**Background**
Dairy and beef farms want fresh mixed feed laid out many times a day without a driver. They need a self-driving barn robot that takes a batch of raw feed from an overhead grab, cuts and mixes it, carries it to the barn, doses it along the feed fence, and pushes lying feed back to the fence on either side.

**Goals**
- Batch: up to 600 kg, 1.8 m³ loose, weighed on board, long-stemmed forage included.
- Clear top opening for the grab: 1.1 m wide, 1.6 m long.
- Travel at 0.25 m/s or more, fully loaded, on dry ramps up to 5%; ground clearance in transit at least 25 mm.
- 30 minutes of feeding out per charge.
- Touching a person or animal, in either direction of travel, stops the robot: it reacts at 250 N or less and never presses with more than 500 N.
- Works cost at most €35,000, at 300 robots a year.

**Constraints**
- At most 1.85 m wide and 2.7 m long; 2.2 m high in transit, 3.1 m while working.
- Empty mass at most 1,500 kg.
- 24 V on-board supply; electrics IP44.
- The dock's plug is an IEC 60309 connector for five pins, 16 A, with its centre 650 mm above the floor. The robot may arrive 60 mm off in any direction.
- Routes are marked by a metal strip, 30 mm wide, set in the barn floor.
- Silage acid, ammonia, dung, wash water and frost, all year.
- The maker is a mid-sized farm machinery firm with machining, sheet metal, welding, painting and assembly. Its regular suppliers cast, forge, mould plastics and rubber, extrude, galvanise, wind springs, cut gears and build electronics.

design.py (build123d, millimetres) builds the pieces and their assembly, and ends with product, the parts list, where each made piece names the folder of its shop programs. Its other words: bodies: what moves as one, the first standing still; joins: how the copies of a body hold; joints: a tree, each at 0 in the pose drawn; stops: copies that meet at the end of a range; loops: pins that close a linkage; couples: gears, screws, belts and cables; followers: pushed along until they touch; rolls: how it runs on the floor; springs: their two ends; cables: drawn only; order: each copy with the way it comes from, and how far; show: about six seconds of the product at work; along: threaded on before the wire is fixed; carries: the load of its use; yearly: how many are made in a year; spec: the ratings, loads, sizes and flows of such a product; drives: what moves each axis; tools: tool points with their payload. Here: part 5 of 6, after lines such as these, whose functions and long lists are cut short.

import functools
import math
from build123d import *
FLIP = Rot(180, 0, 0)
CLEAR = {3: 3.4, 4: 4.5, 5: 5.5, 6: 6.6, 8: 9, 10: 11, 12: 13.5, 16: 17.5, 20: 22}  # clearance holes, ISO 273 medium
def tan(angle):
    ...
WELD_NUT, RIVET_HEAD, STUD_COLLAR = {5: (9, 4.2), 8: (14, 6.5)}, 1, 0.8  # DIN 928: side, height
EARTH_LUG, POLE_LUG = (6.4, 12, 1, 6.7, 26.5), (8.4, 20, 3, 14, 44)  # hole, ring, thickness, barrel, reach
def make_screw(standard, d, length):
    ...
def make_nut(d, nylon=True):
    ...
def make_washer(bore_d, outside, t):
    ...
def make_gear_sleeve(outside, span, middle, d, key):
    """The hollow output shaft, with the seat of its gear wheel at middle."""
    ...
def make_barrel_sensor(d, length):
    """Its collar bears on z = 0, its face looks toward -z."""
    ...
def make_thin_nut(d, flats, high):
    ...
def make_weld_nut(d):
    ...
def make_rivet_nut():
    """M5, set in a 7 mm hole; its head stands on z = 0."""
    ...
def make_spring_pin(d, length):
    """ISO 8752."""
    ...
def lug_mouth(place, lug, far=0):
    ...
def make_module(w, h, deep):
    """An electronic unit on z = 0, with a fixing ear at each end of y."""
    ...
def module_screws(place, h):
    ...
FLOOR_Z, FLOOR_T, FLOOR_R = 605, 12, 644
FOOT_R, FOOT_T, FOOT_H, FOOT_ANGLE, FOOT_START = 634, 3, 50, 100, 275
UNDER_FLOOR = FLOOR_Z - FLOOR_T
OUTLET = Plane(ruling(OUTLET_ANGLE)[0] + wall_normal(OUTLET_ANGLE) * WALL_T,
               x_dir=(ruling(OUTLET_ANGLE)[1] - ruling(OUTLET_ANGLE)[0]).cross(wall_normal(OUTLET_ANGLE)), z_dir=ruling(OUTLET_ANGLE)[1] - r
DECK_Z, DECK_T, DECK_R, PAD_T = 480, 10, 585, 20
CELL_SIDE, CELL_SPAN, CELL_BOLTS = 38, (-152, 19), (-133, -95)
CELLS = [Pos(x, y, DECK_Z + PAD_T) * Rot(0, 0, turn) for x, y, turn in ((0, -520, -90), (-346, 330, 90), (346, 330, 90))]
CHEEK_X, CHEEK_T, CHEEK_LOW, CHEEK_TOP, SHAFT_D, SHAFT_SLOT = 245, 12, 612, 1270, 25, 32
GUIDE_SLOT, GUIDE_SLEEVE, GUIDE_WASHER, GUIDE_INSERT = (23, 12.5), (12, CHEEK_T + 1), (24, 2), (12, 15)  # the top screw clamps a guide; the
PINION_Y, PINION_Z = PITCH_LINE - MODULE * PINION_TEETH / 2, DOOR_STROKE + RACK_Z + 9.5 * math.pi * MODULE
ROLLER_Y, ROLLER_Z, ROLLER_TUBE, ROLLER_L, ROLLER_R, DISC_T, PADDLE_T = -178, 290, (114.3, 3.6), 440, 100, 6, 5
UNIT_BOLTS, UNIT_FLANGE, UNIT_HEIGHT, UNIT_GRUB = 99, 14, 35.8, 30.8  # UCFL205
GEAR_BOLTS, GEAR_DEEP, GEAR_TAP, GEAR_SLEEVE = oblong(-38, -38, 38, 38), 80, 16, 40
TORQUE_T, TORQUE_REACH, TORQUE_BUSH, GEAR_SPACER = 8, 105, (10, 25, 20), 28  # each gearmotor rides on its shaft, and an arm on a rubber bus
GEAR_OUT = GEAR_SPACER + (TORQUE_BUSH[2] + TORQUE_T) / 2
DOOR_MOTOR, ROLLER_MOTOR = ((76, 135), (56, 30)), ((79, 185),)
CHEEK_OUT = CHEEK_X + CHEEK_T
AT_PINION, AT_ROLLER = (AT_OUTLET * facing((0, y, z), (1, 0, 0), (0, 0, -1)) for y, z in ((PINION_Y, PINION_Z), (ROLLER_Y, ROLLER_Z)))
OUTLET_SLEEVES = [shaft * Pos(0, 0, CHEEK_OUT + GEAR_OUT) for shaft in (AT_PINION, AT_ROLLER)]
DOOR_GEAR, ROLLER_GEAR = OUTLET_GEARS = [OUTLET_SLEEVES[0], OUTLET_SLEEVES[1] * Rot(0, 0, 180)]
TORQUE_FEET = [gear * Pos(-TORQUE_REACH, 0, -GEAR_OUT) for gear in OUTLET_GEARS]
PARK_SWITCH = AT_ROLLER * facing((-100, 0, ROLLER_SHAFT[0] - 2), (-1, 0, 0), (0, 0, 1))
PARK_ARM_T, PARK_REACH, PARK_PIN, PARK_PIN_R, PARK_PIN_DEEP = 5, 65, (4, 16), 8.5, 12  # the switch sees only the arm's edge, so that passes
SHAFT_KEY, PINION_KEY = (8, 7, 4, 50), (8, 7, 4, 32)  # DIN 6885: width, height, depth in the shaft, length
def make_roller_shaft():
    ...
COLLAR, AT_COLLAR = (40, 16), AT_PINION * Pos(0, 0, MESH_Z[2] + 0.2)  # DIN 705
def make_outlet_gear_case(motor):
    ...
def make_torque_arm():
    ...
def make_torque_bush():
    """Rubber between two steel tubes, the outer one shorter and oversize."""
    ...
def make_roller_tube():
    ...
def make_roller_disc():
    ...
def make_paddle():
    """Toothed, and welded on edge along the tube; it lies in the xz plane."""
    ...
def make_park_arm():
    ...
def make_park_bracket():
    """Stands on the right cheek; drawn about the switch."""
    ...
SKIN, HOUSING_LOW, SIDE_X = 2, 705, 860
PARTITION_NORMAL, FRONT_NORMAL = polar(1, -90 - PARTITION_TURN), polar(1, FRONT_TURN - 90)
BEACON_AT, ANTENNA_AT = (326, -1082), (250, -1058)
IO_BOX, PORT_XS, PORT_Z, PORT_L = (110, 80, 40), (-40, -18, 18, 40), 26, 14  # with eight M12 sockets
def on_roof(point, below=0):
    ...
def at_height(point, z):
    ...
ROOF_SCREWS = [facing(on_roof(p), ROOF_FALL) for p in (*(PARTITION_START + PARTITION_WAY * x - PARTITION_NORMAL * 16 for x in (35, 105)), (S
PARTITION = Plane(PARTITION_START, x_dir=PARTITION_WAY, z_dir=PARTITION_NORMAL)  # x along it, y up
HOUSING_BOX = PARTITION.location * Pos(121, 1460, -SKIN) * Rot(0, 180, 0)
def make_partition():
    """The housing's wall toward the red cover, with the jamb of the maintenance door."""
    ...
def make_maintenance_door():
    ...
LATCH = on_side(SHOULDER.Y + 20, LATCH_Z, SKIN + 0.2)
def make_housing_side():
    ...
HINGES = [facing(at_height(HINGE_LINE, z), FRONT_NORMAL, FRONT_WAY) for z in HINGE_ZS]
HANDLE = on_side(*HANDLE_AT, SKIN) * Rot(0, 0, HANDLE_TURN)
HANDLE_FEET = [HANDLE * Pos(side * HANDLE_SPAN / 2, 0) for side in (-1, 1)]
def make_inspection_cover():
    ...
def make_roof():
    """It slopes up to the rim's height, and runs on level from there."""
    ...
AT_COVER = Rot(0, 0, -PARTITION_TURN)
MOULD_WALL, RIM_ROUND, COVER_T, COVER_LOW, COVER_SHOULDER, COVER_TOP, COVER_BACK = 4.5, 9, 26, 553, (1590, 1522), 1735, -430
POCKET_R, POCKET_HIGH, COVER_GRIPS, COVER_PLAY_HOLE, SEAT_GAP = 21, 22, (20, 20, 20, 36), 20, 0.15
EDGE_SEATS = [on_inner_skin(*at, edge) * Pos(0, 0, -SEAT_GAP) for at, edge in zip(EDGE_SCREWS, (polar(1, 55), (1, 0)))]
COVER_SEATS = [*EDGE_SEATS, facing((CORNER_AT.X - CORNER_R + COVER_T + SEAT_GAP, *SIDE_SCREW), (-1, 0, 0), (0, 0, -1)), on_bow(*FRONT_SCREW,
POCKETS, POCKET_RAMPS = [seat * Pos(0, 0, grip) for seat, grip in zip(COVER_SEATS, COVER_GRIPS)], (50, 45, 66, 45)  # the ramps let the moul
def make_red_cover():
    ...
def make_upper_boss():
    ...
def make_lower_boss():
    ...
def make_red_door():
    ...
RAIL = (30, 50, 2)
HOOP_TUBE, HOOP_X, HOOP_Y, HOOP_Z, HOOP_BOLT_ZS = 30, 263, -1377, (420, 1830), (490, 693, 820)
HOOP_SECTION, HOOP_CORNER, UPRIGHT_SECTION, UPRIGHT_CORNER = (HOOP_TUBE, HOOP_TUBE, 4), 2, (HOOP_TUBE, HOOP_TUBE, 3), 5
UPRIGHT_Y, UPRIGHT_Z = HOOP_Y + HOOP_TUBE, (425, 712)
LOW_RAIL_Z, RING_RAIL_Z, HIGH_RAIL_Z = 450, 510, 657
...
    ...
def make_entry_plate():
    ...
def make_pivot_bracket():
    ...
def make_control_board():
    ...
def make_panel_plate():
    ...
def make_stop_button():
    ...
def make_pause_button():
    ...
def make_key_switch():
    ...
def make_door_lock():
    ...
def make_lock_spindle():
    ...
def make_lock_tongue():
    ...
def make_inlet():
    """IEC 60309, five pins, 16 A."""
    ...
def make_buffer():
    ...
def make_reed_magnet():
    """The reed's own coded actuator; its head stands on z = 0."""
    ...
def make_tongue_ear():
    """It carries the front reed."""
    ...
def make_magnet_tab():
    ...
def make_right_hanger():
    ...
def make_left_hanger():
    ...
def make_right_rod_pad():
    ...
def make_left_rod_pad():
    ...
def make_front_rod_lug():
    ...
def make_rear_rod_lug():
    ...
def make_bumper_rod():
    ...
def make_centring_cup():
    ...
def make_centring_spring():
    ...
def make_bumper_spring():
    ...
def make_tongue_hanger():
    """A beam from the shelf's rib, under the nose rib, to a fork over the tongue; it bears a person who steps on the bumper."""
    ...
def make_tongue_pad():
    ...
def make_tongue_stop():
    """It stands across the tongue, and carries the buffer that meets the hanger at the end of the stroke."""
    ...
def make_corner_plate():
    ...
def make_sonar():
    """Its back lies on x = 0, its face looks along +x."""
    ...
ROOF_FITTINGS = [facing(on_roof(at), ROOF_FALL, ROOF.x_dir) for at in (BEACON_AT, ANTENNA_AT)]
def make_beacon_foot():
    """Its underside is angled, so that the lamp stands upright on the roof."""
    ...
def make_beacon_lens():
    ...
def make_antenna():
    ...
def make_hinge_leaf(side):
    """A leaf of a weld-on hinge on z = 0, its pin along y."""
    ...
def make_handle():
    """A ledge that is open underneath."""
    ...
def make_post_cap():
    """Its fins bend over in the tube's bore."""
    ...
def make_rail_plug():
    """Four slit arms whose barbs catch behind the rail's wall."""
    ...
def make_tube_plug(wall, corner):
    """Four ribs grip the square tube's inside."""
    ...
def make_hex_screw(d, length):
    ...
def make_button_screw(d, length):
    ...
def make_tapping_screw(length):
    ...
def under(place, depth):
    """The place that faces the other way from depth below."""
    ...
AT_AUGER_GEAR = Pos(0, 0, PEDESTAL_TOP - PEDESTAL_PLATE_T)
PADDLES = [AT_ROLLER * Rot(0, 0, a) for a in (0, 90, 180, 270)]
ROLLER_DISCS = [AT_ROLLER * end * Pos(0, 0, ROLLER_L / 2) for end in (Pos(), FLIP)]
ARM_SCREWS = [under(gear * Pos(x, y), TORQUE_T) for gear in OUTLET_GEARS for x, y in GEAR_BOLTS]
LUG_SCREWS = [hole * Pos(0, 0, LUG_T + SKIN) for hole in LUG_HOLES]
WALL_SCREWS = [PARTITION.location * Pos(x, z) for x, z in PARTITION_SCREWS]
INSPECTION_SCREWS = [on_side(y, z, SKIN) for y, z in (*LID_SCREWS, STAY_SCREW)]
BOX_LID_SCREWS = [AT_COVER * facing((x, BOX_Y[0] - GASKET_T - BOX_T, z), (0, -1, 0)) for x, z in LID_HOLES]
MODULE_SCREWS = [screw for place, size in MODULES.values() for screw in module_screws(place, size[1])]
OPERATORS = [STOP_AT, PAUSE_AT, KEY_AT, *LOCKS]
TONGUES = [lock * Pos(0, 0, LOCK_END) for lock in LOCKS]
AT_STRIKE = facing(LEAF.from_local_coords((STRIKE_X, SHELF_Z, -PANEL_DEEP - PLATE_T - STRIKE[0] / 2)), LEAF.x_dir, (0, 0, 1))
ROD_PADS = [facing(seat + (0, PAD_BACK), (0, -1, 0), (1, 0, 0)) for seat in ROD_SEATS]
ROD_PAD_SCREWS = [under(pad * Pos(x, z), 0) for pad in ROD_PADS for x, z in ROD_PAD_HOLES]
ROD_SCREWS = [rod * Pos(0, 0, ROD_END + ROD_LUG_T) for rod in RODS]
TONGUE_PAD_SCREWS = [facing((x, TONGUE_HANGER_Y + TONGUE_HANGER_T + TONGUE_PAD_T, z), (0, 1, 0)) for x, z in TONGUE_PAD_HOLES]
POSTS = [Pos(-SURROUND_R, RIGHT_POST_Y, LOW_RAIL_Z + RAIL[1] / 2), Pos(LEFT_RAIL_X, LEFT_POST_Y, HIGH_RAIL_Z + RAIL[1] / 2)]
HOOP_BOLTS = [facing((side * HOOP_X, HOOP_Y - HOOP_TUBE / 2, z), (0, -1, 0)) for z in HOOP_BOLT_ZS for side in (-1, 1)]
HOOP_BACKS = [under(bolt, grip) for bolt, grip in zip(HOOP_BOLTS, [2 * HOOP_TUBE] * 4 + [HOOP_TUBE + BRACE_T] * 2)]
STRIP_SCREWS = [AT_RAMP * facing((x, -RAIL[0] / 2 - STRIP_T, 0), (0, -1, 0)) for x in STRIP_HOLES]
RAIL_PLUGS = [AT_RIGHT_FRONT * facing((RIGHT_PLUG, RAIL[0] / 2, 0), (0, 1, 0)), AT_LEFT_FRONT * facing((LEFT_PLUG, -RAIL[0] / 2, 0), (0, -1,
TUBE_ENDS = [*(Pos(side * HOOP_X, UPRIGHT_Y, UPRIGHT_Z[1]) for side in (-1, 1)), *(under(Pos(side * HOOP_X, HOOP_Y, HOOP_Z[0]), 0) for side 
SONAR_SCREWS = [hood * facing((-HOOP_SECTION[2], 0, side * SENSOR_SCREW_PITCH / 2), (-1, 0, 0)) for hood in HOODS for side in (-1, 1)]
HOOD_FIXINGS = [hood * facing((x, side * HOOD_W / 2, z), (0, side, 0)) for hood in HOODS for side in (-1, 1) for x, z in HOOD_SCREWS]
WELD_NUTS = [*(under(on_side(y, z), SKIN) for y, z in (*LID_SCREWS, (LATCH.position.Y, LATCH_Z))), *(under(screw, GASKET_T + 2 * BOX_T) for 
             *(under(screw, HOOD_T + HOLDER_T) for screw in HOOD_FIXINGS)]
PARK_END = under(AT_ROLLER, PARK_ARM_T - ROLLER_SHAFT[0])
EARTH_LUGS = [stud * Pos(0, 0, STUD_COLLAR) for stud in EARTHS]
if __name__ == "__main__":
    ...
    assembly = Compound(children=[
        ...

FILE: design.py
        OUTLET_SLEEVES[0] * make_gear_sleeve(GEAR_SLEEVE, (1, GEAR_DEEP - 1), GEAR_DEEP / 2, SHAFT_D, SHAFT_KEY),  # Door gear output-1
        AT_ROLLER * make_roller_shaft(),  # Roller shaft-1
        AT_ROLLER * Pos(0, 0, -ROLLER_L / 2) * make_roller_tube(),  # Roller tube-1
        *[place * make_roller_disc() for place in ROLLER_DISCS],  # Roller disc
        *[place * make_paddle() for place in PADDLES],  # Paddle
        ROLLER_GEAR * make_outlet_gear_case(ROLLER_MOTOR),  # Roller gearmotor-1
        OUTLET_SLEEVES[1] * make_gear_sleeve(GEAR_SLEEVE, (1, GEAR_DEEP - 1), GEAR_DEEP / 2, SHAFT_D, SHAFT_KEY),  # Roller gear output-1
        *[gear * make_torque_arm() for gear in OUTLET_GEARS],  # Torque arm
        *[place * make_hex_screw(8, 20) for place in ARM_SCREWS],  # Arm screw
        *[place * make_washer(CLEAR[10], 22, GEAR_SPACER) for place in TORQUE_FEET],  # Gear spacer
        *[place * Pos(0, 0, GEAR_SPACER) * make_torque_bush() for place in TORQUE_FEET],  # Torque bush
        *[place * Pos(0, 0, GEAR_SPACER + TORQUE_BUSH[2]) * make_hex_screw(10, 60) for place in TORQUE_FEET],  # Torque screw
        PARK_END * FLIP * make_park_arm(),  # Park arm-1
        PARK_END * Pos(0, -PARK_PIN_R) * make_spring_pin(*PARK_PIN),  # Park arm pin-1
        PARK_END * make_hex_screw(8, 16),  # Park arm screw-1
        PARK_SWITCH * make_park_bracket(),  # Park bracket-1
        PARK_SWITCH * make_barrel_sensor(18, 32),  # Park switch-1
        under(PARK_SWITCH, 5) * make_thin_nut(18, 24, 4),  # Park switch nut-1
        Location() * make_partition_lug(),  # Partition lug-1
        Location() * make_upper_lug(),  # Upper lug-1
        Location() * make_band_lug(),  # Band lug-1
        Location() * make_lower_lug(),  # Lower lug-1
        Location() * make_laser_stay(),  # Laser stay-1
        AT_LASER * make_laser(),  # Laser-1
        *[place * make_button_screw(5, 12) for place in LASER_SCREWS],  # Laser screw
        Location() * make_partition(),  # Partition-1
        EDGE_SEATS[0] * make_upper_boss(),  # Upper boss-1
        EDGE_SEATS[1] * make_lower_boss(),  # Lower boss-1
        Location() * make_housing_side(),  # Housing side-1
        *[place * make_button_screw(8, 12) for place in (*WALL_SCREWS, *LUG_SCREWS)],  # Housing screw
        Location() * make_roof(),  # Roof-1
        *[place * make_tapping_screw(9.5) for place in ROOF_SCREWS],  # Roof screw
        Location() * make_maintenance_door(),  # Maintenance door-1
        *[place * make_hinge_leaf(-1) for place in HINGES],  # Hinge pin leaf
        *[place * make_hinge_leaf(1) for place in HINGES],  # Hinge leaf
        LATCH * make_button_screw(5, 10),  # Latch screw-1
        *[place * make_weld_nut(5) for place in WELD_NUTS],  # Weld nut
        Location() * make_inspection_cover(),  # Inspection cover-1
        *[place * make_button_screw(5, 12) for place in INSPECTION_SCREWS],  # Inspection screw
        HANDLE * make_handle(),  # Handle-1
        *[under(foot, SKIN) * make_button_screw(6, 12) for foot in HANDLE_FEET],  # Handle screw
        ROOF_FITTINGS[0] * make_beacon_foot(),  # Beacon foot-1
        Pos(on_roof(BEACON_AT, -42)) * make_beacon_lens(),  # Beacon lens-1
        ROOF_FITTINGS[1] * make_antenna(),  # Antenna-1
        *[under(place, SKIN) * make_thin_nut(22, 27, 5) for place in ROOF_FITTINGS],  # Roof nut
        Location() * make_shelf(),  # Shelf-1
        Pos(0, 0, SHELF_Z - SHELF_T - SHELF_RIM[1]) * make_shelf_rim(),  # Shelf rim-1
        AT_REST * make_rest_lug(),  # Rest lug-1
        REST_FOOT * make_rest_foot(),  # Rest foot-1
        under(REST_FOOT, 0) * make_nut(10, False),  # Rest nut-1
        Location() * make_nose_rib(),  # Nose rib-1
        Location() * make_shelf_rib(),  # Shelf rib-1
        Location() * make_nose_plate(),  # Nose plate-1
        Location() * make_cover_bracket(),  # Cover bracket-1
        Location() * make_shelf_lug(),  # Shelf lug-1
        AT_STRIKE * make_door_strike(),  # Door strike-1
        AT_FUNNEL * make_funnel_back(),  # Funnel back-1
        *[place * make_funnel_side() for place in FUNNEL_SIDES],  # Funnel side
        AT_FUNNEL * Pos(0, 0, FUNNEL_T) * make_inlet(),  # Charge inlet-1
        *[place * make_button_screw(5, 16) for place in INLET_SCREWS],  # Inlet screw
        AT_COVER * make_power_box(),  # Power box-1
        AT_COVER * Pos(0, 0, BOX_Z[0]) * make_box_bottom(),  # Box bottom-1
        AT_COVER * Pos(sum(BOX_X), 0, BOX_Z[1]) * Rot(0, 180, 0) * make_box_top(),  # Box top-1
        AT_COVER * Pos(0, 0, BOX_Z[0] + 20) * make_lid_keeper(),  # Lid keeper-1
        AT_COVER * make_pivot_bracket(),  # Pivot bracket-1
        *[place * make_hex_screw(8, 12) for place in BOX_FEET],  # Box foot screw
        FILTERS[0] * make_filter(FAN_DEEP),  # Filter fan-1
        FILTERS[1] * make_filter(OUTLET_DEEP),  # Outlet filter-1
        *[place * make_tapping_screw(9.5) for place in FILTER_SCREWS],  # Filter screw
        AT_ISOLATOR * make_isolator(),  # Isolator-1
        AT_MAINS_SWITCH * make_mains_switch(),  # Mains switch-1
        *[place * make_button_screw(5, 12) for place in ISOLATOR_SCREWS + MAINS_SCREWS],  # Isolator screw
        AT_COVER * make_entry_plate(),  # Entry plate-1
        *[place * make_tapping_screw(16) for place in ENTRY_SCREWS],  # Entry screw
        MODULES["Auger inverter"][0] * make_module(*MODULES["Auger inverter"][1]),  # Auger inverter-1
        MODULES["Wheel controller"][0] * make_module(*MODULES["Wheel controller"][1]),  # Wheel controller-1
        MODULES["Motor driver"][0] * make_module(*MODULES["Motor driver"][1]),  # Motor driver-1
        MODULES["Main contactor"][0] * make_module(*MODULES["Main contactor"][1]),  # Main contactor-1
        MODULES["Wheel contactor"][0] * make_module(*MODULES["Wheel contactor"][1]),  # Wheel contactor-1
        MODULES["Work contactor"][0] * make_module(*MODULES["Work contactor"][1]),  # Work contactor-1
        MODULES["Precharge relay"][0] * make_module(*MODULES["Precharge relay"][1]),  # Precharge relay-1
        MODULES["Main fuse"][0] * make_module(*MODULES["Main fuse"][1]),  # Main fuse-1
        MODULES["Terminal rail"][0] * make_module(*MODULES["Terminal rail"][1]),  # Terminal rail-1
        *[place * make_tapping_screw(9.5) for place in (*MODULE_SCREWS, *module_screws(HOUSING_BOX, IO_BOX[1]))],  # Module screw
        *[AT_BOARD * Pos(x, y, -STANDOFF_H - BOX_T) * make_washer(3, 4.2, STANDOFF_H + BOX_T) for x, y in BOARD_HOLES],  # Standoff
        AT_BOARD * make_control_board(),  # Control board-1
        *[AT_BOARD * Pos(x, y, BOARD[2]) * make_screw("ISO4762", 3, 8) for x, y in BOARD_HOLES],  # Board screw
        AT_COVER * make_box_gasket(),  # Box gasket-1

        *[under(place, BOX_T) * make_washer(5.3, LID_SPACER_D, GASKET_T) for place in BOX_LID_SCREWS],  # Lid spacer
        AT_COVER * make_box_lid(),  # Box lid-1
        *[place * make_button_screw(5, 12) for place in BOX_LID_SCREWS],  # Box lid screw
        AT_COVER * make_red_cover(),  # Red cover-1
        *[seat * make_washer(8.4, 12, COVER_GRIPS[0]) for seat in COVER_SEATS[:3]],  # Cover sleeve
        COVER_SEATS[3] * make_washer(8.4, 12, COVER_GRIPS[3]),  # Long cover sleeve-1
        *[floor * make_washer(8.4, 32, 2) for floor in POCKETS],  # Cover washer
        *[floor * Pos(0, 0, 2) * make_button_screw(8, 30) for floor in POCKETS[:3]],  # Cover screw
        POCKETS[3] * Pos(0, 0, 2) * make_button_screw(8, 50),  # Long cover screw-1
        AT_COVER * make_red_door(),  # Red door-1
        *[place * make_screw("ISO4026", 8, 40) for place in PIVOT_PINS],  # Door pivot
        AT_PIVOT * make_washer(8.4, 24, COVER_LOW - SHELF_Z),  # Pivot washer-1
        *[place * make_rivet_nut() for place in RIVET_NUTS],  # Rivet nut
        on_panel(0, 0) * Pos(0, 0, -PLATE_T) * make_panel_plate(),  # Panel plate-1
        *[place * make_washer(5.3, *PLATE_SLEEVE) for place in PANEL_SLEEVES],  # Panel sleeve
        *[place * make_washer(5.3, *PLATE_WASHER) for place in PANEL_WASHERS],  # Panel washer
        *[place * make_button_screw(5, 20) for place in PANEL_HEADS],  # Panel screw
        STOP_AT * make_stop_button(),  # Stop button-1
        PAUSE_AT * make_pause_button(),  # Pause button-1
        KEY_AT * make_key_switch(),  # Key switch-1
        *[place * make_door_lock() for place in LOCKS],  # Door lock
        *[place * make_lock_spindle() for place in LOCKS],  # Lock spindle
        *[under(place, PLATE_T) * make_thin_nut(22, 27, 5) for place in OPERATORS],  # Panel nut
        *[place * make_lock_tongue() for place in TONGUES],  # Lock tongue
        *[under(place, 3) * make_washer(5.3, 15, 1) for place in TONGUES],  # Tongue washer
        *[under(place, 4) * make_button_screw(5, 10) for place in TONGUES],  # Tongue screw
        Location() * make_right_hanger(),  # Right hanger-1
        Location() * make_left_hanger(),  # Left hanger-1
        ROD_PADS[0] * make_right_rod_pad(),  # Right rod pad-1
        ROD_PADS[1] * make_left_rod_pad(),  # Left rod pad-1
        *[under(place, 0) * make_washer(6.4, PAD_SLEEVES[6], ROD_PAD_T) for place in ROD_PAD_SCREWS],  # Rod pad sleeve
        *[place * make_button_screw(6, 20) for place in ROD_PAD_SCREWS],  # Rod pad screw
        Location() * make_tongue_hanger(),  # Tongue hanger-1
        Location() * make_tongue_pad(),  # Tongue pad-1
        *[under(place, 0) * make_washer(8.4, PAD_SLEEVES[8], TONGUE_PAD_T) for place in TONGUE_PAD_SCREWS],  # Tongue pad sleeve
        *[place * make_button_screw(8, 25) for place in TONGUE_PAD_SCREWS],  # Tongue pad screw
        REEDS[1] * make_tongue_ear(),  # Tongue ear-1
        *[rod * make_bumper_rod() for rod in RODS],  # Bumper rod
        *[rod * Pos(0, 0, -SPRING_FITTED) * make_bumper_spring() for rod in RODS],  # Bumper spring
        *[rod * Pos(0, 0, PAD_BACK) * make_centring_cup() for rod in RODS],  # Centring cup
        *[rod * Pos(0, 0, ROD_END - REAR_FITTED) * make_centring_spring() for rod in RODS],  # Centring spring
        AT_BUFFER * make_buffer(),  # Buffer-1
        *[rod * Pos(0, 0, -SPRING_FITTED - ROD_LUG_T) * make_front_rod_lug() for rod in RODS],  # Front rod lug
        *[rod * Pos(0, 0, ROD_END) * make_rear_rod_lug() for rod in RODS],  # Rear rod lug
        *[place * make_washer(10.5, 20, 2) for place in ROD_SCREWS],  # Buffer washer
        *[place * Pos(0, 0, 2) * make_hex_screw(10, 30) for place in ROD_SCREWS],  # Buffer screw
        *[place * make_barrel_sensor(12, REED_L) for place in REEDS],  # Reed switch
        *[place * make_reed_magnet() for place in MAGNETS],  # Reed magnet
        *[under(place, grip) * make_thin_nut(12, 17, 4) for place, grip in zip(REEDS + MAGNETS, (HANGER_T, EAR_PLATE_T, TAB_PLATE_T, TONGUE[2]))],  # Reed switch nut
        MAGNETS[0] * make_magnet_tab(),  # Magnet tab-1
        Location() * make_tongue_stop(),  # Tongue stop-1
        Location() * make_corner_plate(),  # Corner plate-1
        Pos(0, 0, RAIL_TOP + TAB_PLATE_T) * make_corner_guard(),  # Corner guard-1
        Location() * make_side_guard(),  # Side guard-1
        *[AT_LEFT_FRONT * place * make_tapping_screw(9.5) for place in RAIL_SCREWS],  # Rail screw
        Pos(0, 0, RING_RAIL_Z) * make_surround(),  # Surround-1
        Pos(RAIL[0] / 2 - SURROUND_R, 0) * make_rail_link(),  # Rail link-1
        Pos(-SURROUND_R, RETURN_START, LOW_RAIL_Z) * Rot(0, 0, 90) * make_return_rail(),  # Return rail-1
        AT_RIGHT_FRONT * make_right_front_rail(),  # Right front rail-1
        *[Pos(0, HOOP_TUBE, UPRIGHT_Z[0] - HOOP_Z[0]) * place * make_upright() for place in HOOP_POSTS],  # Upright
        Pos(HOOP_TUBE / 2 - HOOP_X, UPRIGHT_Y, LOW_RAIL_Z) * make_cross_rail(),  # Cross rail-1
        Pos(0, UPRIGHT_Y + RAIL[0] / 2, TONGUE_TOP - TONGUE[1] / 2) * Rot(0, 0, 90) * make_tongue(),  # Tongue-1
        AT_LEFT_FRONT * make_left_front_rail(),  # Left front rail-1
        AT_RAMP * make_ramp_rail(),  # Ramp rail-1
        Pos(LEFT_RAIL_X, LEFT_KNEE_Y, RING_RAIL_Z) * Rot(0, 0, 90) * make_left_rail(),  # Left rail-1
        POSTS[0] * make_right_post(),  # Right post-1
        POSTS[1] * make_left_post(),  # Left post-1
        *[Pos(at_height(post.position, POST_TOP)) * make_post_cap() for post in POSTS],  # Post cap
        *[place * make_rail_plug() for place in RAIL_PLUGS],  # Rail plug
        *[place * make_tube_plug(UPRIGHT_SECTION[2], UPRIGHT_CORNER) for place in TUBE_ENDS[:2]],  # Tube plug
        *[place * make_tube_plug(HOOP_SECTION[2], HOOP_CORNER) for place in TUBE_ENDS[2:]],  # Hoop plug
        AT_RAMP * make_rubbing_strip(),  # Rubbing strip-1
        *[place * make_tapping_screw(16) for place in STRIP_SCREWS],  # Rubbing strip screw
        *[place * make_hoop_post() for place in HOOP_POSTS],  # Hoop post
        Pos(-HOOP_X, HOOP_Y, HOOP_Z[1] - HOOP_TUBE / 2) * make_hoop_bar(),  # Hoop bar-1
        Pos(0, HOOP_Y + HOOP_TUBE / 2 + BRACE_T) * make_hoop_brace(),  # Hoop brace-1
        *[place * FLIP * make_washer(6.2, HOOP_SLEEVE, 2 * HOOP_TUBE) for place in HOOP_BOLTS[:4]],  # Hoop sleeve
        *[place * FLIP * make_washer(6.2, HOOP_SLEEVE, HOOP_TUBE) for place in HOOP_BOLTS[4:]],  # Brace sleeve
        *[place * make_washer(6.4, 12, 1.6) for place in HOOP_BOLTS + HOOP_BACKS],  # Hoop washer
        *[place * Pos(0, 0, 1.6) * make_hex_screw(6, 75) for place in HOOP_BOLTS[:4]],  # Hoop bolt
        *[place * Pos(0, 0, 1.6) * make_hex_screw(6, 50) for place in HOOP_BOLTS[4:]],  # Brace bolt
        *[place * Pos(0, 0, 1.6) * make_nut(6) for place in HOOP_BACKS],  # Hoop nut
        *[place * make_sensor_holder() for place in HOODS],  # Sensor holder
        *[place * Pos(HOLDER_T, 0) * make_sonar() for place in HOODS],  # Ultrasonic sensor
        *[place * make_button_screw(5, 16) for place in SONAR_SCREWS],  # Ultrasonic screw
        *[place * make_sensor_hood() for place in HOODS],  # Sensor hood
        *[place * make_cable_tie() for place in CABLE_TIES],  # Cable tie
        *[place * make_button_screw(5, 10) for place in HOOD_FIXINGS],  # Hood screw
    ])


def xyz(vector):
    return [round(v, 6) + 0.0 for v in Vector(vector)]


def cable(d, *corners, finish="black rubber", end="frame", carried=1):
    """From terminal to terminal past the corners, which are rounded at four diameters; the body end carries the last few of them."""
    corners = [c.position if isinstance(c, Location) else Vector(c) for c in corners]
    ways = [(b - a).normalized() for a, b in zip(corners, corners[1:])]
    on = ["frame"] * (len(corners) - carried) + [end] * carried
    points = [(on[0], corners[0], ways[0])]
    for body, corner, before, after in zip(on[1:], corners[1:], ways, ways[1:]):
        setback = max(4 * d * tan(before.get_angle(after) / 2), d)
        points += [(body, corner - before * setback, before), (body, corner + after * setback, after)]
    return {"d": d, "finish": finish, "through": [[body, xyz(p), xyz(way)] for body, p, way in (*points, (end, corners[-1], ways[-1]))]}


def wired(x, z, depth):
    """In the power box, depth before its back wall."""
    return in_box(x, z) * Pos(0, 0, depth)


def lead_in(row, column, z):
    """From the terminal rail down through the entry plate to z; row 0 is the front one."""
    return [(AT_COVER * Pos(ENTRY_COLUMNS[column], ENTRY_ROWS[row], high)).position for high in (RAIL_LOW, z)]


def lane(row, column, y):
    """On between shelf and floor as far as y: the front row then lies on the deck, the back row stays under the floor."""
    top, foot = lead_in(row, column, (SHELF_Z + 11, UNDER_FLOOR - 11)[row])
    return [top, foot, Vector(foot.X, y, foot.Z)] if row else [top, foot, Vector(foot.X, 20 - math.sqrt(FLOOR_R**2 - foot.X**2), foot.Z), Vector(foot.X, y, ON_DECK)]


def port(box, end, k, out):
    """A socket of a signal box, and a point out before it, in the order that leads away."""
    return [(box * Pos(PORT_XS[k], end * (IO_BOX[1] / 2 + PORT_L + far), PORT_Z)).position for far in (0, out)]


def from_rail(x, depth, *route):
    return [wired(x, RAIL_HIGH, depth), *(wired(*point) for point in route)]


def to_board(plug, x, depth):
    u, z = BOARD_X + BOARD_PLUGS[plug][0], BOARD_Z + BOARD_PLUGS[plug][1]
    return from_rail(x, 100, (x, RAIL_HIGH + 40, 100), (x, RAIL_HIGH + 90, depth), (x, z - 110, depth), (u, z - 50, depth), (u, z, depth), (u, z, STANDOFF_H + BOARD[2] + 9))


def by_outlet(x, y, z):
    return OUTLET.from_local_coords((x, y, z))


def by_partition(x, z):
    return PARTITION.from_local_coords((x, z, -SKIN - 4))


def to_housing(column, z):
    """Behind the power box and over the nose rib."""
    top, foot = lead_in(1, column, z)
    return [top, foot, foot - PARTITION_NORMAL * (170 - z % 60 - 10 * column)]


def to_isolator(k):
    """Under the tub's floor and the shelf to one of its four studs."""
    aside, (x, y, _) = 15 * k - 22.5, AT_ISOLATOR.position
    return [Vector(u + aside, v, UNDER_SHELF) for u, v in ((-220, -420), (-220, -620), (x, -830), (x, y + ISOLATOR_WELL[1] / 2))]


def from_mains_switch(high):
    """So high over the shelf, round the power box's leg to the nose rib."""
    x, y, z = AT_MAINS_SWITCH.position + (MAINS_SWITCH[1] / 2, 0, high)
    return [(x, y, z), (-220, y, z), (-185, -880, z)]


def to_sonar(row, column, side, hood):
    """It hangs slack from under the shelf to the tongue, for the bumper's stroke."""
    top, foot = lead_in(row, column, TONGUE_TOP - 20)
    x, y, z, level = side * (HOOP_X + LEAD_AT[0]), HOOP_Y + LEAD_AT[1], hood.position.Z, TONGUE_TOP + 4
    outside, lane_x = side * (RAIL_ROOT + 30), side * 3 - 18
    on_bumper = [(lane_x, -1230 - side * 6, level), (lane_x, y + 8 + 26, level), (x, y + 8 + 26, level + 6), (x, y, z - 200), (x, y, z + 44), (outside, HOOP_Y + 16, z + 44), (outside, HOOP_Y + 16, z + 20)]
    return cable(4, top, foot, (-240 + side * 6, -1010, foot.Z - 25), *on_bumper, end="bumper", carried=len(on_bumper))


RAIL_LOW, RAIL_HIGH = (MODULES["Terminal rail"][0].position.Z + side * MODULES["Terminal rail"][1][0] / 2 for side in (-1, 1))
ON_DECK, OVER_DECK, UNDER_RING, TIED = DECK_Z + 9, DECK_Z + PORT_Z, UNDER_FLOOR - FOOT_H - 14, UNDER_FLOOR - 11
CONVERTER_FACE = AT_CONVERTER.position.Y - CONVERTER[1] / 2
WELL_X, UNDER_SHELF, MINUS_Z = 84, SHELF_Z - 31, lug_mouth(POLE_LUGS[0], POLE_LUG).Z  # the leads go down the deck's well between the carrier's sweep and the batteries
from_pole = lambda k, far: [lug_mouth(POLE_LUGS[k], POLE_LUG, out) for out in (0, far)]
from_earth = lambda k, far: [lug_mouth(EARTH_LUGS[k], EARTH_LUG, out) for out in (0, far)]
SIGNALS, WEIGHING = DECK_BOXES
CELL_TAILS = [[(cell * Pos(CELL_SPAN[0] - far, 0, CELL_SIDE / 2)).position for far in (0, 40)] for cell in CELLS]
to_converter = lambda x, y, z: [(x, y, ON_DECK), (x, y, z), (x, CONVERTER_FACE, z)]
to_wheel = lambda side, *route: [*((x, y, ON_DECK) for x, y in route), (side * 280, 350, ON_DECK), (side * 280, 350, WHEEL_D / 2 + 56)]
reed_top = lambda k, far: REEDS[k] * Pos(0, 0, 34 + far)
operator_side = lambda place, far: place * Pos(0, far, -32)
RED_LEAD, EARTH_LEAD = "#b01818 rubber", "#9ab820 rubber"

# Rails: 25.6 V, 200 Ah from two batteries in parallel, which give 300 A, and 600 A for 10 s. Each plus lead has a 225 A fuse on its pole, and reaches the converter through the padlockable isolator.
# The inlet charges at 3 x 230 V, 16 A, through the padlockable mains switch, which opens its three phases and its neutral. With both switches locked off, only the inlet's cable and the battery leads are live.
# The inlet's earth goes to a stud on the tub's nose plate, the converter's to one on the chassis, and the terminal rail's to the power box and to its lid; a slack strap bonds tub and chassis past the load cells.
# 230 V, 16 A, peak 25 A, from the converter feeds the auger inverter, and that the auger motor and its thermistor (3 kW).
# 25.6 V, 160 A passes the main fuse and the main contactor, and then parts: through the wheel contactor to the wheel controller (each wheel's motor, brake and encoder, 20 A, peak 37 A),
# and through the work contactor to the motor driver (door motor with encoder 12 A, roller motor 22 A, peak 55 A, skirt and knife actuators with encoders 8 A each).
# 25.6 V, 2 A ahead of the contactors feeds the filter fan, the safety controller (contactor coils, precharge relay, safe torque off), the control board (pause button, key, ultrasonic sensors, antenna, run request)
# and the CAN bus: drivers, converter, weighing box (load cells), lower signal box (strip sensors) and upper signal box (park switch, laser, beacon).
# The stop button and the key lie in series on both channels of the safety controller's first input, and each bumper reed has an input of its own. Any of them drops all three contactors and the safe torque off
# of motor driver and inverter, and the wheel brakes close. Nothing starts again unless the mirror contacts show that all contactors and the precharge relay have opened;
# the branch contactors then close first, the relay charges the drivers past the main contactor, and that closes last.
# With only the bumper open, main and wheel contactor alone may close. The wheels then back off at 0.05 m/s, against the way that they last ran, and no further than they ran since the reed opened, plus 20 mm;
# if the reeds stay open or a lead is broken, the robot stands and calls for help. The safety controller watches way, speed and distance on the encoders.
# It allows 0.3 m/s forward, and backward 0.1 m/s for 1.5 m at a time, with the sounder on. The tub overhangs the rear rail, so backward the wheels also stop when their thrust rises by 250 N. The brakes have a hand release.
cables = [
    # Supply
    cable(12, *from_pole(0, 74), (135, 122, MINUS_Z), (135, 122, 200), (135, CONVERTER_FACE, 200)),
    cable(12, *from_pole(1, 74), (-135, 122, MINUS_Z), (-135, 122, 200), (-135, CONVERTER_FACE, 200)),
    cable(12, *from_pole(2, 84), at_height(from_pole(2, 84)[1], UNDER_SHELF + 32), (from_pole(2, 84)[1].X, -130, UNDER_SHELF + 32), (-130, -330, UNDER_SHELF + 32), *to_isolator(3), finish=RED_LEAD),
    cable(12, *from_pole(3, 84), (-125, -65, from_pole(3, 0)[0].Z), (-125, -65, UNDER_SHELF), *to_isolator(0), finish=RED_LEAD),
    *(cable(12, *to_isolator(k)[::-1], (-WELL_X, y, UNDER_SHELF), (-WELL_X, y, z), (-WELL_X, CONVERTER_FACE, z), finish=RED_LEAD) for k, y, z in ((2, -118, 100), (1, -98, 120))),
    cable(12, AT_FUNNEL * Pos(0, 0, FUNNEL_T - 45), (0, -880, FUNNEL_Z), *from_mains_switch(50)[::-1]),
    cable(12, *from_mains_switch(32), (-70, -790, SHELF_Z + 32), (-70, -730, 570), (-70, -560, 570), (-70, -420, ON_DECK), (-70, -300, ON_DECK), (100, -200, ON_DECK), *to_converter(WELL_X, 20, 220)),
    cable(12, *lane(0, 5, -330), *to_converter(-WELL_X, 0, 160), finish=RED_LEAD),
    cable(12, *lane(0, 4, -320), *to_converter(-WELL_X, 40, 190)),
    cable(11, *lane(0, 3, -310), *to_converter(-WELL_X, 80, 220)),
    # Motors and actuators
    cable(14, *lane(0, 2, -295), *to_wheel(1, (-230, 195), (280, 195))),
    cable(14, *lane(0, 1, -280), *to_wheel(-1, (-280, 160))),
    cable(8, *lane(0, 6, -345), (-100, -90, ON_DECK), (-100, -90, 345), ACTUATORS[0][0] * Pos(50, 46, -75), ACTUATORS[0][0] * Pos(50, 46, -26), end="skirt actuator"),
    cable(12, *lane(1, 1, -125), (114, -125, TIED), (114, 0, TIED), (114, 0, AT_AUGER_GEAR.position.Z - 400), finish="#e06a10 rubber"),
    cable(8, *lane(1, 2, -150), (480, -150, TIED), (560, -100, UNDER_RING), (740, 60, UNDER_RING), ACTUATORS[1][0] * Pos(50, 43, -26), end="knife actuator"),
    cable(9, *lane(1, 3, -270), (440, -270, TIED), (510, -270, UNDER_RING), (640, -270, UNDER_RING), by_outlet(345, -10, 250), by_outlet(345, -10, 560), by_outlet(CHEEK_OUT + GEAR_OUT + GEAR_DEEP / 2, PINION_Y, 740), DOOR_GEAR * Pos(224, 0, GEAR_DEEP / 2)),
    cable(9, *lane(1, 4, -295), (430, -295, TIED), (500, -295, UNDER_RING), (630, -295, UNDER_RING), *(by_outlet(CHEEK_OUT + GEAR_OUT + GEAR_DEEP / 2, y, z) for y, z in ((-70, 200), (-70, 590), (ROLLER_Y, 590))), ROLLER_GEAR * Pos(244, 0, GEAR_DEEP / 2)),
    # Bus and sensors on the chassis
    cable(7, *lane(0, 0, -250), *port(SIGNALS, -1, 0, 60)[::-1]),
    cable(7, *port(SIGNALS, 1, 0, 80), (-250, 175, OVER_DECK), (200, 120, OVER_DECK), *port(WEIGHING, 1, 0, 70)[::-1]),
    cable(7, *port(WEIGHING, -1, 0, 40), (130, -150, OVER_DECK), (WELL_X, 70, OVER_DECK), (WELL_X, 70, 245), (WELL_X, CONVERTER_FACE, 245)),
    *(cable(5, *port(SIGNALS, 1, 3 - k, 35 + 15 * k), (WELL_X, 25 * k - 100, OVER_DECK), (WELL_X, 25 * k - 100, 240 - 60 * k), sensor * Pos(0, 0, 70), sensor * Pos(0, 0, SENSOR_PLUG[1])) for k, sensor in enumerate(STRIP_SENSORS[::-1])),
    cable(5, *CELL_TAILS[0], (200, -240, OVER_DECK), *port(WEIGHING, -1, 1, 90)[::-1]),
    cable(5, *CELL_TAILS[1], (-280, 138, OVER_DECK + 32), (230, 150, OVER_DECK + 32), *port(WEIGHING, 1, 1, 110)[::-1]),
    cable(5, *CELL_TAILS[2], *port(WEIGHING, 1, 3, 50)[::-1]),
    # Stop circuit, panel and bumper
    cable(5, *lane(1, 0, 55), (-560, 55, TIED), (-600, 55, UNDER_RING), (-660, 55, UNDER_RING), (-660, 55, reed_top(0, 30).position.Z), reed_top(0, 30), reed_top(0, 0)),
    cable(5, *to_housing(7, 615), (-100, -810, 615), at_height(reed_top(1, 0).position, 615), reed_top(1, 0)),
    cable(7, *lead_in(0, 8, 660), wired(155, 660, 155), wired(-150, 660, 155), wired(-150, 660, 250), on_panel(0, 1040) * Pos(0, 0, -25), operator_side(KEY_AT, -126), operator_side(KEY_AT, -10.5), end="red door", carried=3),
    *(cable(5, operator_side(low, 10.5), operator_side(high, -10.5), end="red door", carried=2) for low, high in ((KEY_AT, PAUSE_AT), (PAUSE_AT, STOP_AT))),
    to_sonar(0, 7, -1, HOODS[0]), to_sonar(1, 8, 1, HOODS[1]),
    # Dosing housing
    cable(7, *to_housing(5, 665), (20, -840, 665), (60, -930, 1000), *port(HOUSING_BOX, -1, 3, 150)[::-1]),
    cable(5, *port(HOUSING_BOX, -1, 2, 120), PARK_SWITCH * Pos(0, 0, 150), PARK_SWITCH * Pos(0, 0, 34)),
    cable(5, *port(HOUSING_BOX, -1, 0, 70), (520, -930, 1360), (740, -780, 1300), AT_LASER * Pos(-70, 0, -35), AT_LASER * Pos(-25, 0, -35)),
    cable(5, *port(HOUSING_BOX, 1, 0, 25), by_partition(190, 1540), by_partition(275, 1545), by_partition(280, 1700), ROOF_FITTINGS[0] * Pos(0, 0, -70), ROOF_FITTINGS[0] * Pos(0, 0, -14)),
    cable(5, *to_housing(6, 640), (10, -825, 640), (45, -920, 1000), by_partition(54, 1400), by_partition(58, 1630), by_partition(190, 1745), ROOF_FITTINGS[1] * Pos(0, 0, -60), ROOF_FITTINGS[1] * Pos(0, 0, -14)),
    # Inside the power box
    cable(10, *from_rail(30, 22, (30, 855, 22)), finish=RED_LEAD),
    cable(8, wired(52, 930, 22), wired(97, 930, 22), finish=RED_LEAD),
    cable(10, *from_rail(130, 40, (130, 872, 40)), finish=RED_LEAD),
    *(cable(10, *from_rail(-75 + 14 * k, 98, (-75 + 14 * k, 870 + 30 * k, 98), (-170, 870 + 30 * k, 98), (-170, 870 + 30 * k, 55))) for k in range(1, 4)),
    cable(10, *from_rail(-1, 40, (-1, 982, 40)), finish=RED_LEAD), cable(10, wired(-13, 995, 40), wired(-47.5, 995, 40), finish=RED_LEAD),
    cable(9, *from_rail(62, 45, (62, 1005, 45), (102, 1005, 45)), finish=RED_LEAD), cable(9, wired(135, 1028, 30), wired(135, 1055, 30), finish=RED_LEAD),
    *(cable(10, *from_rail(-15 + 14 * k, 98, (-15 + 14 * k, 990 + 16 * k, 98), (-160 + 50 * k, 990 + 16 * k, 98), (-160 + 50 * k, 1055, 98))) for k in range(2)),

    *(cable(9, *from_rail(50 + 14 * k, 92, (50 + 14 * k, 1080, 92), (50 + 14 * k, 1080, 45))) for k in range(1, 6)),
    *(cable(5, *to_board(plug, x, 115)) for plug, x in (("supply", 12), ("bus", 20), ("sensors", 28), ("panel", 135), ("contactor", 143), ("antenna", 151))),
    cable(5, wired(23, 1140, 25), wired(-67.5, 1140, 25)),
    cable(5, wired(23, 1075, 25), wired(-56, 1075, 25), wired(-56, 1005, 25)),
    cable(4, *from_rail(148, 60, (148, 872, 60))), *(cable(4, *from_rail(x, 88, (x, 1005, 88), (x, 1005, 60))) for x in (20, 140)),
    cable(6, *from_rail(-34, 62, (-34, 1230, 62), (-34, 1230, 35))),
    cable(4, *from_rail(-44, 75, (-44, 1040, 75), (34, 1100, 75), (34, 1100, 45))), cable(4, *from_rail(-24, 82, (-24, 1010, 82), (-67.5, 1090, 82))),
    cable(4, wired(155, 790, 72), FILTERS[0] * Pos(0, 0, FAN_DEEP - 4)),
    # Earth
    cable(5, *from_earth(0, 25), (-21.5, 120, TRAY_TOP + 28), (-21.5, CONVERTER_FACE, TRAY_TOP + 28), finish=EARTH_LEAD),
    cable(5, *from_earth(1, 20), AT_FUNNEL * Pos(-75, 0, -30), AT_FUNNEL * Pos(-28, 0, -30), finish=EARTH_LEAD),
    cable(5, *from_earth(2, 23.5), wired(-140, 800, 30), wired(-85, 800, 30), finish=EARTH_LEAD),
    cable(5, *from_earth(3, 28.5), wired(-150, 800, 80), wired(-85, 800, 80), finish=EARTH_LEAD),
    cable(5, *from_earth(4, 50), *from_earth(5, 50)[::-1], finish=EARTH_LEAD),
]


def way_of(place, local=(0, 0, 1)):
    return (place * Pos(local)).position - place.position


def each(name, count, first=1):
    return [f"{name}-{i}" for i in range(first, first + count)]


def firsts(*names):
    return [f"{name}-1" for name in names]


def made(material, finish, *names):
    return {name: {"folder": name.lower().replace(" ", "_"), "material": material, "finish": finish} for name in names}


def standard(sizes):
    return {name: {"bought": size, **({"finish": "stainless steel"} if "7380" in size else {})} for size, names in sizes.items() for name in names.split(", ")}


def bought(title, finish, grams, material="steel", threads=()):
    return {"bought": title, "finish": finish, "material": material, "grams": grams, **({"threads": list(threads)} if threads else {})}


def thread(d, pitch, start, end, male=False):
    return {"male": male, "d": d, "pitch": pitch, "from": xyz(start), "to": xyz(end)}


def bolt_circle(hub, pitch, depth):
    return [thread(hub["bolts"][1], pitch, at_height(p.position, 0), at_height(p.position, depth)) for p in hub["screws"]]


def joined(how, piece, *others):
    return [[piece, other, how] for other in others]


def paired(how, these, those):
    return [[a, b, how] for a, b in zip(these, those)]


def hinge(name, on, place, span=None, **more):
    return {"name": name, "type": "hinge", "on": on, "moves": name, "at": xyz(place.position), "axis": xyz(way_of(place)), **({"range": span} if span else {}), **more}


def slide(name, on, place, way, span):
    return {"name": name, "type": "slide", "on": on, "moves": name, "at": xyz(place.position), "axis": xyz(way), "range": span}


def put(copies, *moves):
    """One step of assembly; the moves lead from its place outward."""
    step = {"put": [copies] if isinstance(copies, str) else copies}
    if len(moves) == 1:
        return step | {"from": xyz(Vector(moves[0]).normalized()), "travel": round(Vector(moves[0]).length)}
    return step | ({"path": [xyz(move) for move in moves]} if moves else {})


def fit(name, places, travel, first=1, local=(0, 0, 1)):
    """Steps for copies that each come along an axis of their place."""
    ways = {}
    for copy, place in zip(each(name, len(places), first), places):
        ways.setdefault(tuple(xyz(way_of(place, local) * travel)), []).append(copy)
    return [put(copies, way) for way, copies in ways.items()]


def group(name, steps, *moves):
    return [{"group": name, "steps": steps}, put("@" + name, *moves)]


def hub_steps(kind, k, place):
    out, aside = way_of(place), way_of(place, (0, 1, 0))
    bearing = lambda i: [f"{kind} bearing {ring}-{i}" for ring in ("cup", "cone")]
    return [put(f"{kind} housing-{k}"), put(bearing(2 * k), out * 80), put(f"{kind} spindle-{k}", out * 260), put(bearing(2 * k - 1), out * -150),
            put(f"{kind} bearing nut-{k}", out * -120), put(f"{kind} seal-{k}", out * 140), put(f"{kind} drive key-{k}", aside * 100), put(f"{kind} seat key-{k}", aside * 100)]


X, Y, Z = Vector(1, 0, 0), Vector(0, 1, 0), Vector(0, 0, 1)
ACROSS, INTO_TUB, UP_SLIDE, SKIRT_UP, UP_PIN = OUTLET.x_dir, OUTLET.y_dir, OUTLET.z_dir, way_of(AT_SKIRT), way_of(AT_SWING)
STEEL, STAINLESS, ALUMINIUM = "mild steel S235", "stainless steel 304", "aluminium 6063-T6"
RED, PALE, GREY = "#c8141e paint", "#d9dbdc paint", "#9a9da0 paint"
WHEEL_DRIVE = "wheel gear motor 24 V 400 W, 1600 rpm, bevel-helical 112:1, 14.3 rpm, 230 N m, with encoder and spring brake 4 N m with hand release"
AUGER_DRIVE = "auger gear motor 3 x 230 V 3 kW, planetary 58:1, 25 rpm, 1050 N m, with thermistor"
DOOR_DRIVE = "door worm gear motor 24 V 200 W, self-locking 100:1, 20 rpm, 45 N m, with encoder"
ROLLER_DRIVE = "roller worm gear motor 24 V 400 W, 20:1, 150 rpm, 20 N m"
ACTUATOR = "electric linear actuator 24 V 120 W, 2500 N, 15 mm/s, stroke 100, self-locking, with encoder and end switches"
CASTER, DRIVE_WHEEL, TRACK = "swivel castor 250 x 80, polyurethane on cast iron, 1200 kg", "drive wheel 400 x 100, solid rubber on a steel centre, bore 40 with keyway", "stud track roller KR35"
LOCK = "quarter-turn cabinet lock 22 mm, square 8"
FLANGE_UNIT, WELD_HINGE, BEACON = "two-bolt flange bearing, bore 25, bolts 99 apart, with set screw", "weld-on hinge 60 x 52, stainless", "amber LED beacon 24 V 6 W with sounder"
TAPER = {"Wheel": ("taper roller bearing 30208, 40 x 80 x 19.75", 139, 281), "Auger": ("taper roller bearing 30212, 60 x 110 x 23.75", 290, 590)}
panel_thread = [thread(22, 1.5, (0, 0, 0), (0, 0, -14), True)]
gear_threads = [thread(8, 1.25, (x, y, 0), (x, y, GEAR_TAP)) for x, y in GEAR_BOLTS]
barrel_thread = lambda d, pitch, length: [thread(d, pitch, (0, 0, 0), (0, 0, -length), True)]
nut_thread = lambda d, pitch, high: [thread(d, pitch, (0, 0, 0), (0, 0, high))]

pieces = {
    **made(STEEL, "zinc steel", "Deck", "Side plate", "Tower side", "Tower web", "Cross tube", "Tower base", "Jack gusset", "Lift cam", "Skirt anchor", "Swing pin", "Jack block", "Cell pad", "Belly tray", "Sensor bracket", "Battery strap", "Wheel washer",
           "Swing sleeve", "Swing gusset", "Swing arm", "Yoke ear", "Lift sleeve", "Carrier spine", "Carrier beam", "Roller plate", "Axle plate", "Guide axle", "Rotation tube", "Ring tab", "Backing strip", "End block", "Torque arm", "Park arm", "Hub keeper", "Lock tongue",
           "Magnet tab", "Front rod lug", "Rear rod lug", "Tongue stop", "Corner plate", "Corner guard", "Side guard", "Surround", "Rail link", "Return rail", "Right front rail", "Upright", "Cross rail", "Tongue", "Left front rail", "Ramp rail", "Left rail", "Right post", "Left post"),
    **made(STEEL, RED, "Tub floor", "Rear wall", "Right wall", "Left wall", "Wall gusset", "Rear band", "Front band", "Side band", "Rim tube", "Foot ring", "Cell boss", "Fan collar", "Pedestal", "Pedestal ring", "Pedestal plate", "Lower jaw", "Upper jaw", "Knife anchor",
           "Front stay", "Rear stay", "Knife cover", "Left cheek", "Right cheek", "Park bracket", "Partition lug", "Band lug", "Upper lug", "Lower lug", "Laser stay", "Right hanger", "Left hanger"),
    **made(STEEL, PALE, "Shelf", "Shelf rim", "Rest lug", "Nose rib", "Shelf rib", "Nose plate", "Cover bracket", "Shelf lug", "Door strike", "Tongue hanger", "Tongue ear", "Skirt segment", "Skirt hem",
           "Power box", "Box bottom", "Box top", "Box lid", "Lid keeper", "Pivot bracket", "Panel plate"),
    **made("structural steel S355", "dark grey paint", "Auger core", "Core ring", "First flight", "Second flight", "Third flight", "Fourth flight", "Scraper", "Knife holder"),
    **made("structural steel S355", "zinc steel", "Drive pin", "Tie rod"),
    **made("steel C45", "blackened steel", "Wheel housing", "Wheel spindle", "Auger housing", "Auger spindle", "Drive hub", "Door shaft", "Pinion"),
    **made("steel C45", "zinc steel", "Rack"),
    **made("alloy steel 42CrMo4", "blackened steel", "Small knife", "Large knife", "Counter knife"),
    **made(STAINLESS, "stainless steel", "Air duct", "Chute", "Auger cap", "Slide door", "Rack rib", "Roller shaft", "Roller tube", "Roller disc", "Paddle", "Funnel back", "Funnel side", "Sensor holder", "Bumper rod"),
    **made(STAINLESS, GREY, "Partition", "Upper boss", "Lower boss", "Housing side", "Roof", "Maintenance door", "Inspection cover", "Sensor hood"),
    **made(ALUMINIUM, "aluminium", "Hoop post", "Hoop bar"),
    **made("aluminium 5052-H32", "aluminium", "Hoop brace"),
    **made("HDPE", "#c8141e plastic", "Red cover", "Red door"),
    **made("HDPE", "black plastic", "Door guide", "Sensor skid"),
    **made("PP", "black plastic", "Rubbing strip"),
    **made("PA6", "white plastic", "Guide wheel", "Mesh roller"),
    **made("acetal (POM)", "black plastic", "Right rod pad", "Left rod pad", "Tongue pad", "Centring cup"),
    **made("spring steel", "zinc steel", "Bumper spring", "Centring spring"),
    **made("rubber EPDM", "black rubber", "Floor strip", "Battery pad"),
    **made("foam", "black rubber", "Box gasket"),
    **made("FR4", "green plastic", "Control board"),
    **standard({
        "ISO4017 M6x50": "Brace bolt", "ISO4017 M6x75": "Hoop bolt", "ISO4017 M8x12": "Box foot screw", "ISO4017 M8x16": "Converter screw, Strap screw, Pole screw, Park arm screw, Bracket screw", "ISO4017 M8x20": "Arm screw", "ISO4017 M8x25": "Door guide screw", "ISO4017 M8x30": "Tray screw, Skid screw", "ISO10642 M8x25": "Tie screw",
        "ISO4017 M10x60": "Torque screw", "ISO4026 M8x8": "Collar screw", "ISO4017 M10x30": "Buffer screw", "ISO4017 M10x40": "Wheel housing screw", "ISO4017 M10x35": "Pedestal screw",
        "ISO4017 M12x25": "Caster screw, Core screw", "ISO4017 M12x30": "Bearing screw", "ISO4017 M16x35": "Swing screw", "ISO4017 M12x35": "Knife bolt", "ISO4017 M12x40": "Wheel screw", "ISO4017 M12x55": "Auger housing screw",
        "ISO4017 M16x55": "Cell screw", "ISO4017 M16x60": "Cap screw", "ISO4762 M3x8": "Board screw", "ISO4017 M10x90": "Guide axle screw", "ISO10642 M12x25": "Floor screw", "ISO4017 M12x20": "Overload screw", "ISO4032 M12": "Overload nut", "ISO4032 M10": "Rest nut",
        "ISO7380 M5x8": "Knife cover screw", "TAPPING 4.8x9.5": "Module screw, Roof screw, Filter screw, Rail screw", "ISO7380 M5x10": "Signal box screw, Latch screw, Hood screw, Tongue screw", "ISO7380 M5x12": "Laser screw, Inspection screw, Box lid screw, Strip sensor screw, Isolator screw",
        "ISO7380 M5x16": "Inlet screw, Ultrasonic screw", "ISO7380 M6x12": "Handle screw", "ISO7380 M6x16": "Magnet screw", "ISO7380 M6x20": "Rod pad screw", "ISO7380 M8x25": "Tongue pad screw", "ISO7380 M6x30": "Rack screw", "ISO7380 M8x12": "Segment screw, Housing screw, Band screw, Foot ring screw", "ISO7380 M8x16": "Wall screw", "ISO4032 M8": "Band nut, Foot ring nut, Wall nut",
        "ISO7380 M8x20": "Strip screw", "ISO7380 M8x30": "Cover screw", "ISO7380 M8x50": "Long cover screw", "ISO4026 M6x6": "Bearing set screw", "ISO4026 M6x10": "Pinion set screw", "ISO4026 M8x40": "Door pivot",
        "ISO7380 M5x20": "Panel screw", "TAPPING 4.8x16": "Rubbing strip screw, Entry screw", "ISO7040 M6": "Hoop nut, Earth nut", "ISO7040 M10": "Actuator nut, Axle nut", "ISO7040 M12": "Knife nut, Lift nut, Pivot nut", "ISO4032 M20": "Jack nut",
        "ISO4035 M16x1.5": "Track nut", "ISO7089 M6": "Hoop washer", "ISO7089 M8": "Tray washer", "ISO7089 M10": "Buffer washer, Axle washer", "ISO7089 M12": "Knife washer, Lift washer, Pivot nut washer", "STANDOFF M3x12": "Standoff", "BEARING 6202": "Guide bearing inner ring, Guide bearing outer ring"}),
    **{f"{kind} bearing {ring}": bought(title, "ground steel", grams, "bearing steel 100Cr6") for kind, (title, *masses) in TAPER.items() for ring, grams in zip(("cup", "cone"), masses)},
    "Wheel seal": bought("radial shaft seal 50 x 80 x 8, two lips", "black rubber", 35, "rubber NBR"),
    "Auger seal": bought("radial shaft seal 70 x 110 x 13, two lips", "black rubber", 95, "rubber NBR"),
    "Wheel bearing nut": bought("self-locking slotted nut KM8, M40 x 1.5", "steel", 85, threads=nut_thread(40, 1.5, 9)),
    "Auger bearing nut": bought("self-locking slotted nut KM12, M60 x 2", "steel", 175, threads=nut_thread(60, 2, 11)),
    **{name: bought("parallel key DIN6885 A {} x {} x {}".format(*key[:2], key[3]), "steel", round(key[0] * key[1] * key[3] * 0.0075), "steel C45") for name, key in (
        ("Wheel drive key", WHEEL_HUB["end_key"]), ("Wheel seat key", WHEEL_HUB["seat_key"]), ("Auger drive key", AUGER_HUB["end_key"]), ("Auger seat key", AUGER_HUB["seat_key"]), ("Pinion key", PINION_KEY), ("Shaft key", SHAFT_KEY))},
    "Wheel gearmotor": bought(WHEEL_DRIVE, "dark grey paint", 19000, threads=bolt_circle(WHEEL_HUB, 1.5, 22)),
    "Wheel gear output": bought(WHEEL_DRIVE, "steel", 1100),
    "Auger gearmotor": bought(AUGER_DRIVE, "#3c5a82 paint", 62000, threads=bolt_circle(AUGER_HUB, 1.75, -22)),
    "Auger gear output": bought(AUGER_DRIVE, "steel", 1800),
    "Door gearmotor": bought(DOOR_DRIVE, "aluminium", 5200, threads=gear_threads),
    "Door gear output": bought(DOOR_DRIVE, "steel", 450),
    "Roller gearmotor": bought(ROLLER_DRIVE, "aluminium", 6300, threads=gear_threads),
    "Roller gear output": bought(ROLLER_DRIVE, "steel", 450),
    "Actuator": bought(ACTUATOR, "dark grey paint", 2900),
    "Actuator rod": bought(ACTUATOR, "stainless steel", 600),
    "Wheel centre": bought(DRIVE_WHEEL, "dark grey paint", 10200),
    "Tyre": bought(DRIVE_WHEEL, "black rubber", 6100, "rubber NR"),
    "Caster plate": bought(CASTER, "zinc steel", 3200),
    "Caster fork": bought(CASTER, "zinc steel", 3800),
    "Caster wheel": bought(CASTER, "#b5651d plastic", 9500, "cast iron"),
    "Track stud": bought(TRACK, "ground steel", 95, "bearing steel 100Cr6", [thread(16, 1.5, *((0, 0, -z) for z in TRACK_STUD), True)]),
    "Track roller": bought(TRACK, "ground steel", 75, "bearing steel 100Cr6"),
    "Flange bearing": bought(FLANGE_UNIT, "dark grey paint", 520, "cast iron"),
    "Flange bearing ring": bought(FLANGE_UNIT, "ground steel", 110, "bearing steel 100Cr6", [thread(6, 1, (0, -SHAFT_D / 2, UNIT_GRUB), (0, -16.8, UNIT_GRUB))]),
    "Swing bush": bought("flanged sintered bush 40 x 50 x 25, flange 60 x 5", "bronze", 145, "sintered bronze"),
    "Lift bush": bought("flanged sintered bush 16 x 22 x 16, flange 28 x 3", "bronze", 24, "sintered bronze"),
    "Counter knife bush": bought("sintered bush 16 x 22 x 10", "bronze", 12, "sintered bronze"),
    "Lift bolt": bought("shoulder screw ISO 7379 16 x 180, M12", "zinc steel", 335, threads=[thread(12, 1.75, (0, 0, -180), (0, 0, -198), True)]),
    "Counter knife bolt": bought("shoulder screw ISO 7379 16 x 30, M12", "zinc steel", 98, threads=[thread(12, 1.75, (0, 0, -PIVOT_GRIP), (0, 0, -PIVOT_GRIP - 18), True)]),
    "Pivot ring": bought("support washer DIN 988, 16 x 22 x 2", "zinc steel", 3),
    "Actuator bolt": bought("hexagon bolt with plain shank ISO 4014 M10 x 50, 8.8", "zinc steel", 40, threads=[thread(10, 1.5, (0, 0, -24), (0, 0, -50), True)]),
    "Tray shim": bought("slotted shim 35 x 35 for M8, 3 thick, from a set of 0.5 to 3", "stainless steel", 23, STAINLESS),
    "Swing washer": bought("washer DIN 440 M16, 17.5 x 56 x 5", "zinc steel", 87),
    "Guide spacer": bought("spacer sleeve 10.5 x 20 x 18", "zinc steel", 32),
    "Guide washer": bought("penny washer M10, 40 x 3", "zinc steel", 28),
    **{name: bought("large washer ISO7093 M5, 15 x 1", "zinc steel", 1) for name in ("Tongue washer", "Panel washer")},
    "Panel sleeve": bought("spacer sleeve 5.3 x 7 x 2.5", "zinc steel", 0.3),
    "Pivot washer": bought("nylon washer M8, 24 x 2", "white plastic", 1, "PA6"),
    "Rod pad sleeve": bought("compression limiter M6, 6.4 x 8.5 x 12", "zinc steel", 2),
    "Tongue pad sleeve": bought("compression limiter M8, 8.4 x 11 x 15", "zinc steel", 5),
    "Lid spacer": bought("spacer sleeve 5.3 x 10 x 3.5", "zinc steel", 2),
    "Park arm pin": bought("slotted spring pin ISO 8752 4 x 16", "steel", 1, "spring steel"),
    "Rivet nut": bought("blind rivet nut M5, flat head, sheet 3-5.5, steel", "zinc steel", 2, threads=[thread(5, 0.8, (0, 0, -9), (0, 0, -14.5))]),
    "Large weld nut": bought("square weld nut DIN 928 M8", "zinc steel", 7, threads=nut_thread(8, 1.25, WELD_NUT[8][1])),
    "Earth stud": bought("flanged earth weld stud M6 x 10", "steel", 3, threads=[thread(6, 1, (0, 0, STUD_COLLAR), (0, 0, 10), True)]),
    "Earth lug": bought("insulated cable lug for M6, 6 mm2", "tin", 2, "copper"),
    "Pole lug": bought("tubular cable lug M8, 50 mm2", "tin", 28, "copper"),
    "Pole fuse": bought("battery terminal fuse 225 A, 58 V, on its holder bar for M8", "black plastic", 70, "copper", [thread(8, 1.25, (0, FUSE_ASIDE, POLE_FUSE[1]), (0, FUSE_ASIDE, POLE_FUSE[1] - POLE_H))]),
    "Pole boot": bought("battery terminal cover for an M8 lug, black", "black rubber", 25, "TPE"),
    "Fuse boot": bought("battery terminal cover for a terminal fuse, red", "#b01818 rubber", 55, "TPE"),
    "Well trim": bought("edge trim for 10 mm plate, 1040 long", "black rubber", 60, "rubber EPDM"),
    "Cowl seal": bought("self-gripping edge trim with steel carrier and sealing bulb, for 3 mm sheet, 560 long", "black rubber", 40, "rubber EPDM"),
    "Window trim": bought("edge trim for 10 mm plate, 630 long", "black rubber", 35, "rubber EPDM"),
    "Bearing washer": bought("hardened washer M12, 13 x 25 x 4", "zinc steel", 11),
    "Weld nut": bought("square weld nut DIN 928 M5", "stainless steel", 2, STAINLESS, nut_thread(5, 0.8, 4.2)),
    "Hoop sleeve": bought("spacer sleeve 6.2 x 8 x 60", "zinc steel", 9),
    "Brace sleeve": bought("spacer sleeve 6.2 x 8 x 30", "zinc steel", 5),
    "Gear spacer": bought("spacer sleeve 11 x 22 x 28", "zinc steel", 62),
    "Torque bush": bought("rubber-metal bush 10 x 25 x 20", "black rubber", 35),
    "Guide insert": bought("self-tapping threaded insert M8, outside M12 x 1.5, 15 long", "stainless steel", 6, STAINLESS,
                           [thread(8, 1.25, (0, 0, 0), (0, 0, -GUIDE_INSERT[1])), *barrel_thread(GUIDE_INSERT[0], -1.5, GUIDE_INSERT[1])]),
    "Guide sleeve": bought("spacer sleeve 8.4 x 12 x 13", "zinc steel", 6),
    "Cover sleeve": bought("spacer sleeve 8.4 x 12 x 20", "zinc steel", 9),
    "Long cover sleeve": bought("spacer sleeve 8.4 x 12 x 36", "zinc steel", 16),
    "Cover washer": bought("mudguard washer M8, 32 x 2", "stainless steel", 12, STAINLESS),
    "Cable tie": bought("cable tie 4.8 x 200", "white plastic", 1.5, "PA6"),
    "Slot washer": bought("large washer ISO7093 M8, 24 x 2", "zinc steel", 6),
    "Shaft collar": bought("shaft collar DIN 705 A, 25 x 40 x 16", "zinc steel", 95, threads=[thread(8, 1.25, *((0, -d / 2, COLLAR[1] / 2) for d in (SHAFT_D, COLLAR[0])))]),
